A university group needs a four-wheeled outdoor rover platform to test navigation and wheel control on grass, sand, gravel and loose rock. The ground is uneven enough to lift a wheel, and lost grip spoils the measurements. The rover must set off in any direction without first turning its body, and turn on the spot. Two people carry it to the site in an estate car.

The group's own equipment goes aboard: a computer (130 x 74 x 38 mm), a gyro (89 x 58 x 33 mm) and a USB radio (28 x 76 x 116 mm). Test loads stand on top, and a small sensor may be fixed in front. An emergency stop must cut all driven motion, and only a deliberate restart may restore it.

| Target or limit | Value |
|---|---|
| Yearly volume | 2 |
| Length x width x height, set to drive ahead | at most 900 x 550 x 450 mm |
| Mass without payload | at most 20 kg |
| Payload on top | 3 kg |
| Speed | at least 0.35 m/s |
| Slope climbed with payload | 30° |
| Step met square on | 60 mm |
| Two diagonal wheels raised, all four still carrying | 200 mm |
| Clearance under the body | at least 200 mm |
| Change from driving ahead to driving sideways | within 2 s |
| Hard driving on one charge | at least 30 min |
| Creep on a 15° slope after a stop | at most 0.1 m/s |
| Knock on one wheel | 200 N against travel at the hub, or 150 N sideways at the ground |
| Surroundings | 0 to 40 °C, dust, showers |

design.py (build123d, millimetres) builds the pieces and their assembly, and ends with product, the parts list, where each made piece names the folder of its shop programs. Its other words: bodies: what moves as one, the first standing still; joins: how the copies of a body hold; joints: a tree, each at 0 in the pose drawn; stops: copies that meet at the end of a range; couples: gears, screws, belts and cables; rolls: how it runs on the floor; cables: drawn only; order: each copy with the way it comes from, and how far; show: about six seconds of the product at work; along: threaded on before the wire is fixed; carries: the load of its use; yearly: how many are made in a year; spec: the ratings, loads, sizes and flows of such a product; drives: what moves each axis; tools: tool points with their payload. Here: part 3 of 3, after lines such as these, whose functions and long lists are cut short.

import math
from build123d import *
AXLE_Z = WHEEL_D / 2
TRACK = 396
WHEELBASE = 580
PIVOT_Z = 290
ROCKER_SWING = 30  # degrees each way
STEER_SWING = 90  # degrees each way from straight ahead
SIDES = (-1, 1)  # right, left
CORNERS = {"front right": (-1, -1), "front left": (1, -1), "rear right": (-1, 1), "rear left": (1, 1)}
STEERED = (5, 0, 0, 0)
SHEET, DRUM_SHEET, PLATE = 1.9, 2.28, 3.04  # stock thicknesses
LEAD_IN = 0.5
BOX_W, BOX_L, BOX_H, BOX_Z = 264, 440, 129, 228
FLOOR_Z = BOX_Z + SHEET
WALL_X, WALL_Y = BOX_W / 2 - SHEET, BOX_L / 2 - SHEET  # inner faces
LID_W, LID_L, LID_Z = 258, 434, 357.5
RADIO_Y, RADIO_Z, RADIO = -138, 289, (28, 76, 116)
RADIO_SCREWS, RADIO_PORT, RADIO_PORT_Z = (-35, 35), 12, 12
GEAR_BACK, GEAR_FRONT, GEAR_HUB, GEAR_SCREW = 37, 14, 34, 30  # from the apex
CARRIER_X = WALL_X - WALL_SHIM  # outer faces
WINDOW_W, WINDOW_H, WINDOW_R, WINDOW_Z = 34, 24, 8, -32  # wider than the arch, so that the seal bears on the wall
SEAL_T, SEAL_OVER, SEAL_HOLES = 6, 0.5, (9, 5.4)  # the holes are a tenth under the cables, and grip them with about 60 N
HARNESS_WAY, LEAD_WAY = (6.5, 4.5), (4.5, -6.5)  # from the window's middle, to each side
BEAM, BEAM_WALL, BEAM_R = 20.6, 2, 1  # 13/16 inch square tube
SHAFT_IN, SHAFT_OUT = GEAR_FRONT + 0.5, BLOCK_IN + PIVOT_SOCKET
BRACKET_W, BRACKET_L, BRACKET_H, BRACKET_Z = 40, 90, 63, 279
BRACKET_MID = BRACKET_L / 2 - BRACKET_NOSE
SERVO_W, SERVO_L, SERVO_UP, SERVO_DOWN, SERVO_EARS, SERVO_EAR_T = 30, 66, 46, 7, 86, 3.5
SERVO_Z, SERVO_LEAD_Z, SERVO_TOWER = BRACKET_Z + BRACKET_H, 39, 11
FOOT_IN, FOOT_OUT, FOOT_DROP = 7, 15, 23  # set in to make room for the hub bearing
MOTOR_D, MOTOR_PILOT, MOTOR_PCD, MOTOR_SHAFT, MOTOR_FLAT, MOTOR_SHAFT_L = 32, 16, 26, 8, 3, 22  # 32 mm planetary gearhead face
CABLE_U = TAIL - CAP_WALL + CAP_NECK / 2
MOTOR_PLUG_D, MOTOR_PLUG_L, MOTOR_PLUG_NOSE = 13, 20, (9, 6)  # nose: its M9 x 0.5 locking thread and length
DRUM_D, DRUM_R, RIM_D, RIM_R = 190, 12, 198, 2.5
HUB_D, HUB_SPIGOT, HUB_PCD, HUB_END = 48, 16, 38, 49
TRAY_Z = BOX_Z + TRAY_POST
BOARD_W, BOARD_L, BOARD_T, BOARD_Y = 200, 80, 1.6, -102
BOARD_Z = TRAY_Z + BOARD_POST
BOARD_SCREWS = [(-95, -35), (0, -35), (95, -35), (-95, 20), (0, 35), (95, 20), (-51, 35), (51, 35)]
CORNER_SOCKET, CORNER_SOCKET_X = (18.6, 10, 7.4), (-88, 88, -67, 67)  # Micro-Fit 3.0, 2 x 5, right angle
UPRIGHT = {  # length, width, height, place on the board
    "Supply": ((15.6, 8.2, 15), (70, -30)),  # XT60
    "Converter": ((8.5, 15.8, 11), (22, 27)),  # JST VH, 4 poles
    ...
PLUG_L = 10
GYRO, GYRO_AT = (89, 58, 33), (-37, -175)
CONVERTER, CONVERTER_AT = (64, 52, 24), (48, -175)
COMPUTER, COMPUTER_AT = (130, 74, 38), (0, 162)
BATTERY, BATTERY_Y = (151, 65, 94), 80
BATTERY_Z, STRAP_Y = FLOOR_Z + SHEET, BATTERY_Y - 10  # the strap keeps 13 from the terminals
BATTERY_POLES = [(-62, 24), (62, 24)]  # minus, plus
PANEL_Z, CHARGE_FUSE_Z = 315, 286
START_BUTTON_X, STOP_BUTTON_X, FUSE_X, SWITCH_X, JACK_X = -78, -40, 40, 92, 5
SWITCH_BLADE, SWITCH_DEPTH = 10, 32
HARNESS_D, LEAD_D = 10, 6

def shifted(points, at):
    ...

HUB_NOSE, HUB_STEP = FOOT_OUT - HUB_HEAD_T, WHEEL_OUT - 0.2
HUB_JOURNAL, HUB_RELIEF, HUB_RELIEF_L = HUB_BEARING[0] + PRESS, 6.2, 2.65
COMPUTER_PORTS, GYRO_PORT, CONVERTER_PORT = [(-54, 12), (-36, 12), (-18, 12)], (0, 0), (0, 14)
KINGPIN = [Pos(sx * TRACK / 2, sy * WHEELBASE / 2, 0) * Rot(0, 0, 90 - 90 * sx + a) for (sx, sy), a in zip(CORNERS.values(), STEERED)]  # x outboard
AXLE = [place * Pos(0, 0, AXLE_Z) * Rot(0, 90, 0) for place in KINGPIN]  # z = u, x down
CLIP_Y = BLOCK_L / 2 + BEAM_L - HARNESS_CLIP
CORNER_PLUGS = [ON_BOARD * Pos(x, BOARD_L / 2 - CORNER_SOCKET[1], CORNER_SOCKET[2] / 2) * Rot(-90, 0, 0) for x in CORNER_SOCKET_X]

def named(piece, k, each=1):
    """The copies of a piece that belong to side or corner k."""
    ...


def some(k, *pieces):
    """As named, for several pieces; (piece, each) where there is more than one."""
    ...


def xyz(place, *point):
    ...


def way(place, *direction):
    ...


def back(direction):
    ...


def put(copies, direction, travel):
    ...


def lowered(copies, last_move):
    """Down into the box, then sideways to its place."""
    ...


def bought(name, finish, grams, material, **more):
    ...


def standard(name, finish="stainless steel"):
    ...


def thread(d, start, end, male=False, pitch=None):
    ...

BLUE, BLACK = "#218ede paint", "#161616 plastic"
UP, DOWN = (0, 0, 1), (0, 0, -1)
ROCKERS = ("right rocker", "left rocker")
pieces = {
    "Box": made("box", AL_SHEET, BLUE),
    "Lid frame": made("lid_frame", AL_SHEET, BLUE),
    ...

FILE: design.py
for name, kind, colour in (("Corner", "Micro-Fit 3.0, 10 poles, 8 A", BLACK), ("Supply", "XT60, 2 poles, 30 A", "yellow plastic"), ("Converter", "JST VH, 4 poles, 10 A", "white plastic"),
                           ("Stop", "JST XH, 2 poles, 3 A", "white plastic"), ("Start", "JST XH, 3 poles, 3 A", "white plastic"), ("Link", "JST XH, 4 poles, 3 A", "white plastic")):
    pieces[f"{name} socket"] = bought(f"board socket {kind}", colour, 2, "PA6")
    pieces[f"{name} plug"] = bought(f"latching plug {kind}", colour, 2, "PA6")
for size, names in {
    "BEARING 6002": ("Gear bearing outer", "Gear bearing inner"), "DIN6799 12": ("Shaft clip",),
    "ISO2338 4x12": ("Bridge dowel", "Carrier dowel", "Housing dowel", "Side dowel"), "ISO2338 4x20": ("Beam pin",),
    "CLINCH M4": ("Frame nut", "Strap nut"), "STANDOFF M3x8": ("Tray post",), "STANDOFF M3x10": ("Board post",), "ISO10511 M4": ("Lug nut",),
    "ISO7380 M3x12": ("Wheel screw",), "ISO7380 M5x10": ("Housing screw",),
    "ISO7380 M3x8": ("Radio screw", "Retainer screw", "Cap screw", "Tray screw", "Board screw", "Gyro screw", "Converter screw", "Motor screw"),
    "ISO7380 M4x8": ("Lug back screw", "Computer screw", "Strap screw"), "ISO7380 M4x12": ("Lug screw", "Servo screw", "Cross screw"),
    "ISO4762 M3x6": ("Horn screw",), "ISO4762 M3x8": ("Post screw",), "ISO4762 M4x16": ("Stub screw",), "ISO4762 M4x18": ("Bridge screw",), "ISO4762 M8x20": ("Leg screw",), "ISO4762 M6x25": ("Buffer screw",),
    "ISO10642 M4x18": ("Carrier screw",), "ISO10642 M8x25": ("Pivot screw",),
    "ISO4026 M4x6": ("Collar set screw",), "ISO4026 M5x6": ("Gear set screw",),
}.items():
    pieces.update({name: standard(size) for name in names})
pieces["Hub"]["threads"] = [thread(8, (0, 0, HUB_END), (0, 0, HUB_STEP + HUB_RELIEF_L), True)]

# ---------------------------------------------------------------- bodies, joints and drives
bodies = {"body": ["Box-1"], "idler": ["Idler gear-1", "Idler bush-1"]}
joints = [{"name": "idler", "type": "hinge", "on": "body", "moves": "idler", "at": [0, 0, PIVOT_Z], "axis": UP}]
# Every screw and set screw gets medium threadlocker. Screws, clinched nuts and fittings that pass the box's skin are bedded in sealant.
joins = [["Battery pad-1", "Battery strap-1", "glue"], ["Vent-1", "Lid-1", "glue"],  # self-adhesive
         ["Idler bush-1", "Idler gear-1", "glue"],  # retaining compound
         ["Main switch-1", "Box-1", "snap"]]
for n, frame in enumerate(named("Lid frame", 0, 2)):
    joins += [[frame, "Box-1", "weld"], ["Gasket-1", frame, "glue"]]  # TIG, all along; the gasket is self-adhesive
    joins += [[f"Frame nut-{k + 1}", frame, "press"] for k in (n, n + 2)]
joins += [[part, "Box-1", "press"] for part in some(0, ("Strap nut", 2), ("Tray post", 4))]
joins += [[post, "Tray-1", "press"] for post in named("Board post", 0, len(BOARD_SCREWS))]
joins += [[dowel, "Differential housing-1", "press"] for dowel in some(0, ("Bridge dowel", 2), ("Housing dowel", 4))]
SIDE_DOWELS = [named("Side dowel", 0, 2) + named("Side dowel", 3, 2), named("Side dowel", 1, 2) + named("Side dowel", 2, 2)]  # right, left
joins += [[dowel, f"Side carrier-{s + 1}", "press"] for s, dowels in enumerate(SIDE_DOWELS) for dowel in dowels]
for socket in named("Corner socket", 0, 4) + [f"{name} socket-1" for name in UPRIGHT]:
    joins += [[socket, "Control board-1", "solder"], [socket.replace("socket", "plug"), socket, "press"]]  # held by a latch or by its contacts
drives, stops = [], []
for s, rocker in enumerate(ROCKERS):
    n = s + 1
    bodies[rocker] = some(s, "Half shaft", "Side gear", "Key", "Gear set screw", ("Shim", 2), "Shaft clip", "Stop pin", "Pivot sleeve", "Centre block", "Pivot screw", "Wall bearing inner", "Gear bearing inner")
    joints.append({"name": rocker, "type": "hinge", "on": "body", "moves": rocker, "at": [SIDES[s] * WALL_X, 0, PIVOT_Z], "axis": [1, 0, 0], "range": [-ROCKER_SWING, ROCKER_SWING], "holds_by": "load", "lifted": True})
    stops += [{"joint": rocker, "at": end * SIDES[s] * ROCKER_SWING, "between": [f"Stop pin-{n}", buffer]} for end, buffer in zip((-1, 1), named("Buffer", s, 2))]
    joins += [[f"Wall bearing outer-{n}", f"Side carrier-{n}", "press"], [f"Gear bearing outer-{n}", "Differential housing-1", "press"]]
    joins += [[f"Cable seal-{n}", f"Side carrier-{n}", "press"]]
    joins += [[ring, f"Half shaft-{n}", "press"] for ring in some(s, "Wall bearing inner", "Gear bearing inner")]  # a push fit by hand (h6)
for k, (corner, (sx, sy)) in enumerate(CORNERS.items()):
    n, rocker, leg, wheel = k + 1, ROCKERS[k % 2], f"{corner} leg", f"{corner} wheel"
    bodies[rocker] += some(k, "Beam", ("Beam pin", 2), "Cable clip", "Steering bracket", "Steering bearing outer", "Bearing retainer", ("Retainer screw", 4), "Servo", ("Servo screw", 4))
    bodies[leg] = some(k, "Leg", "Leg screw", "Steering shaft", "Steering bearing inner", "Collar", ("Collar set screw", 2), "Coupler", "Servo horn", ("Horn screw", 3), "Servo output",
                       "Gearhead", "Drive motor", "Encoder", ("Motor screw", 4), "Tail cap", ("Cap screw", 2), "Motor plug", "Hub carrier", ("Carrier dowel", 2), ("Carrier screw", 2), "Hub bearing outer")
    bodies[wheel] = some(k, "Hub", "Hub bearing inner", "Gearhead shaft", "Drive dog", "Hub plate", "Drum", "Filler ring", "Tread", "Wheel disc", "Hub flange", ("Wheel screw", 4), "Hub nut")
    joints += [{"name": f"{corner} steering", "type": "hinge", "on": rocker, "moves": leg, "at": xyz(KINGPIN[k], 0, 0, BRACKET_Z), "axis": UP, "range": [-STEER_SWING - STEERED[k], STEER_SWING - STEERED[k]]},
               {"name": wheel, "type": "hinge", "on": leg, "moves": wheel, "at": xyz(AXLE[k], 0, 0, FOOT_OUT), "axis": way(AXLE[k], 0, 0, sx)}]
    drives += [{"joint": f"{corner} steering", "by": some(k, "Servo", "Servo output"), "rated": 2.5, "peak": 3.5, "speed": 60, "brake": False},  # straight ahead is trimmed in the servo's spare 90 degrees
               {"joint": wheel, "by": some(k, "Gearhead", "Gearhead shaft"), "rated": 3.1, "peak": 5.7, "speed": 233, "brake": False}]  # peak: at the driver's limit of 3.5 A
    joins += [[f"Beam-{n}", part, "glue"] for part in (f"Centre block-{k % 2 + 1}", f"Steering bracket-{n}")]  # epoxy, and a pin through each tenon
    joins += [[pin, f"Beam-{n}", "press"] for pin in named("Beam pin", k, 2)]
    joins += [[*some(k, "Steering bearing outer", "Steering bracket"), "press"], [*some(k, "Steering bearing inner", "Steering shaft"), "press"]]
    joins += [[*some(k, "Cable clip", "Beam"), "snap"], [*some(k, "Drive dog", "Gearhead shaft"), "glue"]]  # retaining compound
    joins += [[dowel, f"Leg-{n}", "press"] for dowel in named("Carrier dowel", k, 2)]
    joins += [[*some(k, "Hub bearing outer", "Hub carrier"), "press"], [*some(k, "Hub bearing inner", "Hub"), "press"]]
    joins += [[*some(k, *pair), "glue"] for pair in (("Filler ring", "Drum"), ("Tread", "Drum"), ("Tread", "Filler ring"))]  # polyurethane

# ---------------------------------------------------------------- order of assembly
order = [
    {"put": ["Box-1"]},
    *[{"group": f"frame {n + 1}", "steps": [{"put": named("Lid frame", n)}, put([f"Frame nut-{k + 1}" for k in (n, n + 2)], DOWN, 10)]} for n in range(2)],
    put(["@frame 1"], UP, 15), put(["@frame 2"], UP, 15),
    put(some(0, ("Tray post", 4), ("Strap nut", 2)), DOWN, 12),
    put(["Radio-1", "Antenna mount-1", "Antenna-1"], (-1, 0, 0), 20),
    lowered(named("Radio screw", 0, 2), (25, 0, 0)),
    put(["Lug-1"], (0, -1, 0), 10),
    lowered(["Lug back screw-1"], (0, 25, 0)),
    put(["Lug screw-1"], (0, -1, 0), 50),
    lowered(["Lug nut-1"], (0, 25, 0)),
]
# Housing, carriers, cross plates and all four bearings are dowelled together on the bench, and go into the box as one.
steps = [{"put": ["Differential housing-1"]}, put(named("Bridge dowel", 0, 2), UP, 15), put(named("Housing dowel", 0, 2), (0, -1, 0), 15), put(named("Housing dowel", 1, 2), (0, 1, 0), 15)]
for s, sx in enumerate(SIDES):
    out, front, rear = (sx, 0, 0), SIDE_DOWELS[s][:2], SIDE_DOWELS[s][2:]
    order += [{"group": f"carrier {s + 1}", "steps": [{"put": named("Side carrier", s)}, put(some(s, "Wall bearing outer", "Wall bearing inner"), out, 15), put(front, (0, -1, 0), 15), put(rear, (0, 1, 0), 15)]}]
    steps += [put(some(s, "Gear bearing outer", "Gear bearing inner"), out, 15), put(named("Bearing retainer", 4 + s), out, 10), put(named("Retainer screw", 4 + s, 4), out, 15)]
    steps += [put(named("Buffer", s, 2), out, 15), put(named("Buffer screw", s, 2), out, 30)]
order += [{"group": "housing", "steps": steps},
          {"group": "cross beam", "steps": [{"put": ["Cross plate-1"]}, put(["@housing"], (0, 1, 0), 10), put(["@carrier 1"], (0, 1, 0), 10), put(["@carrier 2"], (0, 1, 0), 10), put(["Cross plate-2"], (0, 1, 0), 10),
                                            put(named("Cross screw", 0, 8), (0, -1, 0), 20), put(named("Cross screw", 1, 8), (0, 1, 0), 20)]},
          put(["@cross beam"], UP, 135), put(named("Housing screw", 0, 4), DOWN, 15)]
for s, sx in enumerate(SIDES):
    out = (sx, 0, 0)
    order += [put(named("Wall shim", s), UP, 135), put(named("Side plate", s), out, 10), put(named("Side screw", s, 6), out, 15), put(named("Half shaft", s), out, 125), put(named("Shaft clip", s), UP, 85), put(named("Pivot sleeve", s), out, 75)]
# Shims and gears go down between the shafts' ends and onto them, and come off the same way.
for s, sx in enumerate(SIDES):
    onto = (-sx * (GEAR_BACK - SHAFT_IN + LEAD_IN), 0, 0)
    order += [*[lowered([shim], (-sx * GEAR_BACK, 0, 0)) for shim in named("Shim", s, 2)], put(named("Key", s), UP, 70), lowered(named("Side gear", s), onto),
              put(named("Gear set screw", s), UP, 65), put(named("Stop pin", s), UP, 80)]
order += [
    {"group": "idler", "steps": [{"put": ["Idler gear-1"]}, put(["Idler bush-1"], UP, 30)]},
    {"group": "bridge", "steps": [{"put": ["Bridge-1"]}, put(["Idler stub-1"], UP, 45), put(named("Stub screw", 0, 2), UP, 35), put(["@idler"], DOWN, 35), put(["Stub clip-1"], DOWN, 10)]},
    put(["@bridge"], UP, 65), put(named("Bridge screw", 0, 4), UP, 40),
]
for s, sx in enumerate(SIDES):
    steps = [{"put": named("Centre block", s)}]
    for k in (s, s + 2):
        end = (0, list(CORNERS.values())[k][1], 0)
        steps += [put(named("Beam", k), end, 35), put(named("Steering bracket", k), end, 35), put(named("Beam pin", k, 2), UP, 75)]
        steps += [put(some(k, "Steering bearing outer", "Steering bearing inner"), DOWN, 20), put(named("Bearing retainer", k), DOWN, 10)]
        steps += [put(named("Retainer screw", k, 4), DOWN, 15), put(named("Cable clip", k), (-sx, 0, 0), 15)]
    order += [{"group": ROCKERS[s], "steps": steps}, put([f"@{ROCKERS[s]}"], (sx, 0, 0), 45), put(named("Pivot screw", s), (sx, 0, 0), 35)]
for k, corner in enumerate(CORNERS):
    out = way(AXLE[k], 0, 0, 1)
    order += [
        {"group": f"{corner} carrier", "steps": [  # the hub is pressed in while a tube through the carrier's lip backs the inner ring
            {"put": named("Hub carrier", k)}, put(some(k, "Hub bearing outer", "Hub bearing inner"), back(out), 15), put(named("Hub", k), back(out), 40)]},
        {"group": f"{corner} motor", "steps": [{"put": some(k, "Gearhead", "Drive motor", "Encoder", "Gearhead shaft")}, put(named("Drive dog", k), out, 15)]},
        {"group": f"{corner} leg", "steps": [
            {"put": named("Leg", k)}, put(named("Steering shaft", k), UP, 15), {"put": named("Leg screw", k), "path": [[0, 0, -24], [0, 30, 0]]}, put(named("Carrier dowel", k, 2), out, 15),
            put([f"@{corner} motor"], back(out), 100), put(named("Motor screw", k, 4), out, 30),
            put(named("Tail cap", k), back(out), 45), put(named("Cap screw", k, 2), back(out), 15), put([f"@{corner} carrier"], out, 25), put(named("Carrier screw", k, 2), out, 35)]},
        {"group": f"{corner} servo", "steps": [{"put": some(k, "Servo", "Servo output")}, put(named("Servo horn", k), DOWN, 10), put(named("Horn screw", k, 3), DOWN, 10)]},
        put([f"@{corner} leg"], DOWN, 50), put(named("Collar", k), UP, 55), put(named("Collar set screw", k, 2), out, 25), put(named("Coupler", k), UP, 45),
        put([f"@{corner} servo"], UP, 25), put(named("Servo screw", k, 4), UP, 60), put(named("Hub plate", k), out, 30),
        {"group": f"{corner} wheel", "steps": [{"put": named("Drum", k)}, put(named("Filler ring", k), out, 15), put(named("Tread", k), out, 80)]},
        put([f"@{corner} wheel"], out, 100), put(named("Wheel disc", k), out, 20), put(named("Hub flange", k), out, 20), put(named("Wheel screw", k, 4), out, 30), put(named("Hub nut", k), out, 15),
        put(named("Motor plug", k), UP, 25),
    ]

order += [
    {"group": "board", "steps": [{"put": ["Control board-1"]}, put(named("Corner socket", 0, 4) + [f"{name} socket-1" for name in UPRIGHT], UP, 10)]},
    {"group": "tray", "steps": [{"put": ["Tray-1"]}, put(named("Board post", 0, len(BOARD_SCREWS)), DOWN, 15), put(["@board"], UP, 15), put(named("Board screw", 0, len(BOARD_SCREWS)), UP, 25),
                                put(["Gyro-1", "Converter-1"], UP, 25), put(some(0, ("Gyro screw", 4), ("Converter screw", 2)), DOWN, 15)]},
    put(["@tray"], UP, 135), put(named("Tray screw", 0, 4), UP, 130),
    put(["Computer-1"], UP, 135), put(named("Computer screw", 0, 4), DOWN, 15), put(["Battery cradle-1"], UP, 135), put(["Battery-1"], UP, 135),
    put(["Start button-1", "Stop button-1", "Fuse holder-1", "Charge fuse holder-1", "Charging jack-1", "Main switch-1"], (0, 1, 0), 45),
    lowered(["Fuse holder nut-2"], (0, -45, 0)), lowered(["Start button nut-1", "Stop button nut-1", "Fuse holder nut-1", "Jack nut-1"], (0, -45, 0)),
    {"group": "strap", "steps": [{"put": ["Battery strap-1"]}, put(["Battery pad-1"], DOWN, 100)]},
    put(["@strap"], UP, 135), put(named("Strap screw", 0, 2), UP, 140),
    lowered(named("Corner plug", 0, 4), (0, 10, 0)), put([f"{name} plug-1" for name in UPRIGHT], UP, 115),
    *[lowered(named("Cable seal", s), (-25 * sx, 0, 0)) for s, sx in enumerate(SIDES)],
    {"group": "lid", "steps": [{"put": ["Lid-1"]}, put(["Vent-1"], DOWN, 10)]},
    put(["Gasket-1"], UP, 10), put(["@lid"], UP, 10), put(some(0, ("Lid screw", 4), ("Post screw", 2)), UP, 15),
]

# ---------------------------------------------------------------- cables
# 12.8 V, 20 A: battery plus > fuse > main switch > Supply plug; battery minus > Supply plug. The jack charges through its own 5 A fuse.
# Stop chain, 12 V, 0.2 A: stop button (Stop plug) > start button (Start plug), bridged by a holding relay > the coils of main and brake relays.
#   The stop button so cuts all eight actuators, and they stay off after its release until start is pressed. The controller reads the chain and the drives' voltage.
# 12 V for the drives, 12 A rated and 20 A peak: from the board's 30 A relay, which closes once a resistor has charged the capacitors.
# Wheel motors, 1.9 A rated and limited to 3.5 A: one DRV8874 each, through a brake relay's contact and the corner's harness.
#   Without current in its coil (stop, main switch, fuse or battery cut-out) that contact lays 1 ohm across the motor: the rover stops, and only creeps on a slope.
# 7.4 V, 12 A: from the converter behind the relay (Converter plug), to the four servos, 1.7 A rated and limited to 2.4 A each, by the corner's servo lead.
# 5 V, 1 A: from the board's regulator, to the controller and the four encoders, each on a quadrature counter (harness: 2 motor wires, 5 V, ground, A, B).
# Servo lead: 7.4 V, ground, pulse, and the potentiometer's wiper to an analogue input of 0 to 3.3 V. Harness and lead end in the corner's 10-pole plug.
# Computer: 12 V, 1.2 A, behind the main switch but ahead of the relay, and RS-232, by the Link plug. It feeds and reads the gyro (5 V, 0.6 A) and the radio (USB).
def bent(corners, d, finish="black rubber"):
    """A cable inside the box: straight runs between bends of a little over three diameters."""
    points = [Vector(p) for p in corners]
    ways = [(b - a).normalized() for a, b in zip(points, points[1:])]
    through = [(points[0], ways[0])]
    for point, before, after in zip(points[1:], ways, ways[1:]):
        reach = 3.3 * d * math.tan(math.radians(before.get_angle(after)) / 2)
        through += [(point - before * reach, before), (point + after * reach, after)]
    through.append((points[-1], ways[-1]))
    return {"d": d, "finish": finish, "through": [["body", list(p), list(w)] for p, w in through]}


def plug_top(name, aside=0):
    (_, _, high), (x, y) = UPRIGHT[name]
    return Vector(x + aside, BOARD_Y + y, BOARD_Z + BOARD_T + high + PLUG_L)


def over(point, z):
    return point.X, point.Y, z


# Free loops by corner, 330 long where full lock needs 285: a point that swings with the leg, then one by the bracket.
# Each is (inboard of the steering axis, toward the pivot, height) and the way that the loop runs there.
HARNESS_LOOPS = [[((67, -33, 209), (-0.3, -0.1, 0.95)), ((38, -1, 303), (0.3, 0.75, 0.55))], [((106, -4, 216), (-0.45, 0, 0.9)), ((68, 16, 322), (-0.25, 0.85, 0.4))],
                 [((76, -27, 199), (-0.8, -0.55, 0.4)), ((37, -8, 292), (0.3, 0.7, 0.6))], [((105, -19, 190), (0, -0.5, 0.85)), ((50, 21, 314), (-0.5, 0.85, 0.1))]]
# From the clip each cable bows behind the beam to the arch: 207 long, where the rocker's end of travel needs 196.
HARNESS_BOW = [((21, 168, 279), (-0.2, 0.8, -0.6)), ((6, 256, 271), (0.4, 0.85, -0.25))]
LEAD_BOW = [((31, 177, 261), (-0.25, 0.9, -0.4)), ((12, 242, 272), (0.1, 0.9, -0.4))]
LEAD_HANGING = [((11, -35, 354), (0.4, 0, -1)), ((25, -22, 304), (0.05, 0.4, -1)), ((26, 30, 281), (0, 1, 0))]
LEAD_DRAWN_IN = [((19, -32, 368), (1, 0, -0.7)), ((28, 0, 345), (0, 1, -0.8)), ((25, 62, 300), (-0.1, 1, -0.5))]
CLIP_U, CLIP_V = BEAM / 2 + 3.5 + HARNESS_D / 2, WHEELBASE / 2 - CLIP_Y
cables = []
for k, (corner, (sx, sy)) in enumerate(CORNERS.items()):
    rocker, leg = ROCKERS[k % 2], f"{corner} leg"

    def on_rocker(point, direction):
        return [rocker, [sx * (TRACK / 2 - point[0]), sy * (WHEELBASE / 2 - point[1]), point[2]], [-sx * direction[0], -sy * direction[1], direction[2]]]

    def to_board(above, bow, seal, aside):
        """Through the clip, under the sleeve through the arch and the seal, and through the cross plate into the corner's plug."""
        return [on_rocker((CLIP_U, v, PIVOT_Z + above), (0, 1, 0)) for v in (CLIP_V - 8, CLIP_V + 8)] + [on_rocker(*p) for p in bow] + \
               [["body", [sx * x, sy * seal[0], PIVOT_Z + WINDOW_Z + seal[1]], [-sx, 0, 0]] for x in (BOX_W / 2 + 4, CARRIER_X - SEAL_T - 1)] + \
               [["body", xyz(CORNER_PLUGS[k], sx * aside, 0, CORNER_SOCKET[1] + PLUG_L), [0, -1, 0]]]

    tail = [[leg, xyz(AXLE[k], -MOTOR_D / 2 - MOTOR_PLUG_L, 0, CABLE_U), list(UP)]]
    low, high = HARNESS_LOOPS[k]
    (u, v, z), (du, dv, dz) = low
    loop = [[leg, xyz(KINGPIN[k], -u, -sx * sy * v, z), way(KINGPIN[k], -du, -sx * sy * dv, dz)], on_rocker(*high)]
    cables.append({"d": HARNESS_D, "finish": "black rubber", "through": tail + loop + to_board(LEAD_D / 2, HARNESS_BOW, HARNESS_WAY, -4)})
    lead = [((0, BRACKET_MID - SERVO_L / 2 - 2.5, SERVO_Z + SERVO_LEAD_Z), (0, -1, 0))] + (LEAD_DRAWN_IN if corner == "front left" else LEAD_HANGING)
    cables.append({"d": LEAD_D, "finish": "black rubber", "through": [on_rocker(*p) for p in lead] + to_board(-HARNESS_D / 2, LEAD_BOW, LEAD_WAY, 6)})

POLE_Z, REAR = BATTERY_Z + BATTERY[2] + 3.5, BOX_L / 2
MINUS, PLUS = (Vector(x, BATTERY_Y + y, POLE_Z) for x, y in BATTERY_POLES)
PORTS = [Vector(*p, FLOOR_Z + COMPUTER[2] + 6) for p in shifted(COMPUTER_PORTS, COMPUTER_AT)]
GYRO_TOP = Vector(*shifted([GYRO_PORT], GYRO_AT)[0], TRAY_Z + SHEET + GYRO[2] + 6)
CONVERTER_TOP = Vector(*shifted([CONVERTER_PORT], CONVERTER_AT)[0], TRAY_Z + SHEET + CONVERTER[2] + 6)
RADIO_PLUG = Vector(12 - BOX_W / 2, RADIO_Y, RADIO_Z + RADIO_PORT_Z)
RED = "red rubber"
cables += [
    bent([PLUS + (0, 6, 0), PLUS + (0, 20, 0), (FUSE_X, REAR - 55, PANEL_Z), (FUSE_X, REAR - 38, PANEL_Z)], 3.5, RED),
    bent([(FUSE_X + 5.5, REAR - 29, PANEL_Z), (SWITCH_X - SWITCH_BLADE, REAR - 62, PANEL_Z), (SWITCH_X - SWITCH_BLADE, REAR - SWITCH_DEPTH, PANEL_Z)], 3.5, RED),
    bent([(SWITCH_X + SWITCH_BLADE, REAR - SWITCH_DEPTH, PANEL_Z), (SWITCH_X + SWITCH_BLADE, 165, PANEL_Z), (88, 130, PANEL_Z), (88, -90, PANEL_Z), over(plug_top("Supply", 3.6), PANEL_Z), plug_top("Supply", 3.6)], 3.5, RED),
    bent([MINUS - (4, 0, 0), MINUS - (24, 0, 0), (-86, -55, POLE_Z), (40, -55, POLE_Z), over(plug_top("Supply", -3.6), POLE_Z), plug_top("Supply", -3.6)], 3.5),
    bent([(JACK_X + 1.5, REAR - 13, PANEL_Z), (JACK_X + 1.5, REAR - 29, PANEL_Z), (FUSE_X - 20, REAR - 29, CHARGE_FUSE_Z), (FUSE_X - 5.5, REAR - 29, CHARGE_FUSE_Z)], 2, RED),
    bent([(FUSE_X, REAR - 38, CHARGE_FUSE_Z), (FUSE_X, REAR - 60, CHARGE_FUSE_Z), PLUS + (-26, 20, 0), PLUS - (16, 0, 0), PLUS - (4, 0, 0)], 2, RED),
    bent([(JACK_X - 1.5, REAR - 13, PANEL_Z), (JACK_X - 1.5, 150, POLE_Z), MINUS + (0, 24, 0), MINUS + (0, 6, 0)], 2),
    bent([(STOP_BUTTON_X, REAR - 40, PANEL_Z), (STOP_BUTTON_X, 145, PANEL_Z), (-85, 135, PANEL_Z), (-85, -48, PANEL_Z), over(plug_top("Stop"), PANEL_Z), plug_top("Stop")], 4),
    bent([(START_BUTTON_X, REAR - 26, PANEL_Z), (START_BUTTON_X, 175, PANEL_Z), (-91, 140, 321), (-91, -46, 321), (-30, -46, 321), over(plug_top("Start"), 321), plug_top("Start")], 3),
    bent([PORTS[0], over(PORTS[0], 296), (-98, 150, 296), (-98, 60, 311), (-98, -70, 311), over(plug_top("Link"), 305), plug_top("Link")], 5, "grey rubber"),
    bent([PORTS[1], over(PORTS[1], 298), (-70, 128, 304), (-106, 122, 310), (-106, -50, 318), over(GYRO_TOP, 318), GYRO_TOP], 4, "grey rubber"),
    bent([PORTS[2], over(PORTS[2], 336), (-97, 135, 336), (-97, -100, 322), RADIO_PLUG + (23, 0, 0), RADIO_PLUG], 4, "grey rubber"),
    bent([CONVERTER_TOP, over(CONVERTER_TOP, 294), over(plug_top("Converter"), 294), plug_top("Converter")], 6),
]

SPOT_TURN = math.degrees(math.atan2(WHEELBASE, TRACK))


def steering(angles):
    return {f"{corner} steering": round(angle - now, 1) for corner, angle, now in zip(CORNERS, angles, STEERED)}


show = [
    {"move": {"roll": 400, **steering([0] * 4)}, "seconds": 1.2},
    {"move": {"right rocker": 16}, "seconds": 0.5},
    {"move": {"right rocker": -16}, "seconds": 0.8},
    {"move": {"right rocker": 0}, "seconds": 0.5},
    {"move": steering([sx * sy * SPOT_TURN for sx, sy in CORNERS.values()]), "seconds": 1},
    {"move": steering([-60] * 4), "seconds": 1.9},
    {"move": steering([0] * 4), "seconds": 1},
    {"move": {"roll": 0}, "seconds": 1.2},
]

product = {
    "name": "Four-wheel-drive, four-wheel-steer rocker rover",
    "yearly": 2,
    "pieces": pieces,
    "bodies": bodies,
    "joins": joins,
    "joints": joints,
    "stops": stops,
    "couples": [{"follows": "idler", "drive": "right rocker", "ratio": 1, "between": ["Idler gear-1", "Side gear-1"]},
                {"follows": "left rocker", "drive": "idler", "ratio": -1, "between": ["Side gear-2", "Idler gear-1"]}],
    "drives": drives,
    "rolls": {"along": [0, -1, 0], "wheels": [[f"{corner} wheel", f"Tread-{k + 1}"] for k, corner in enumerate(CORNERS)]},
    "tools": [{"on": "Lid-1", "at": [0, 0, LID_Z + SHEET], "payload_kg": 3}],
    "carries": [{"on": ["Lid-1"], "newtons": 30}],
    "cables": cables,
    "order": order,
    "show": show,
    "spec": {
        "grams": 17000,
        "volts": 12.8,
        "loads": [{"on": "Hub-2", "newtons": 200, "way": [0, 1, 0]},  # a kerb at full speed
                  {"on": "Drum-2", "newtons": 150, "way": [-1, 0, 0], "at": [TRACK / 2, -WHEELBASE / 2, AXLE_Z - DRUM_D / 2]}],  # a slide into a rock
    },
}
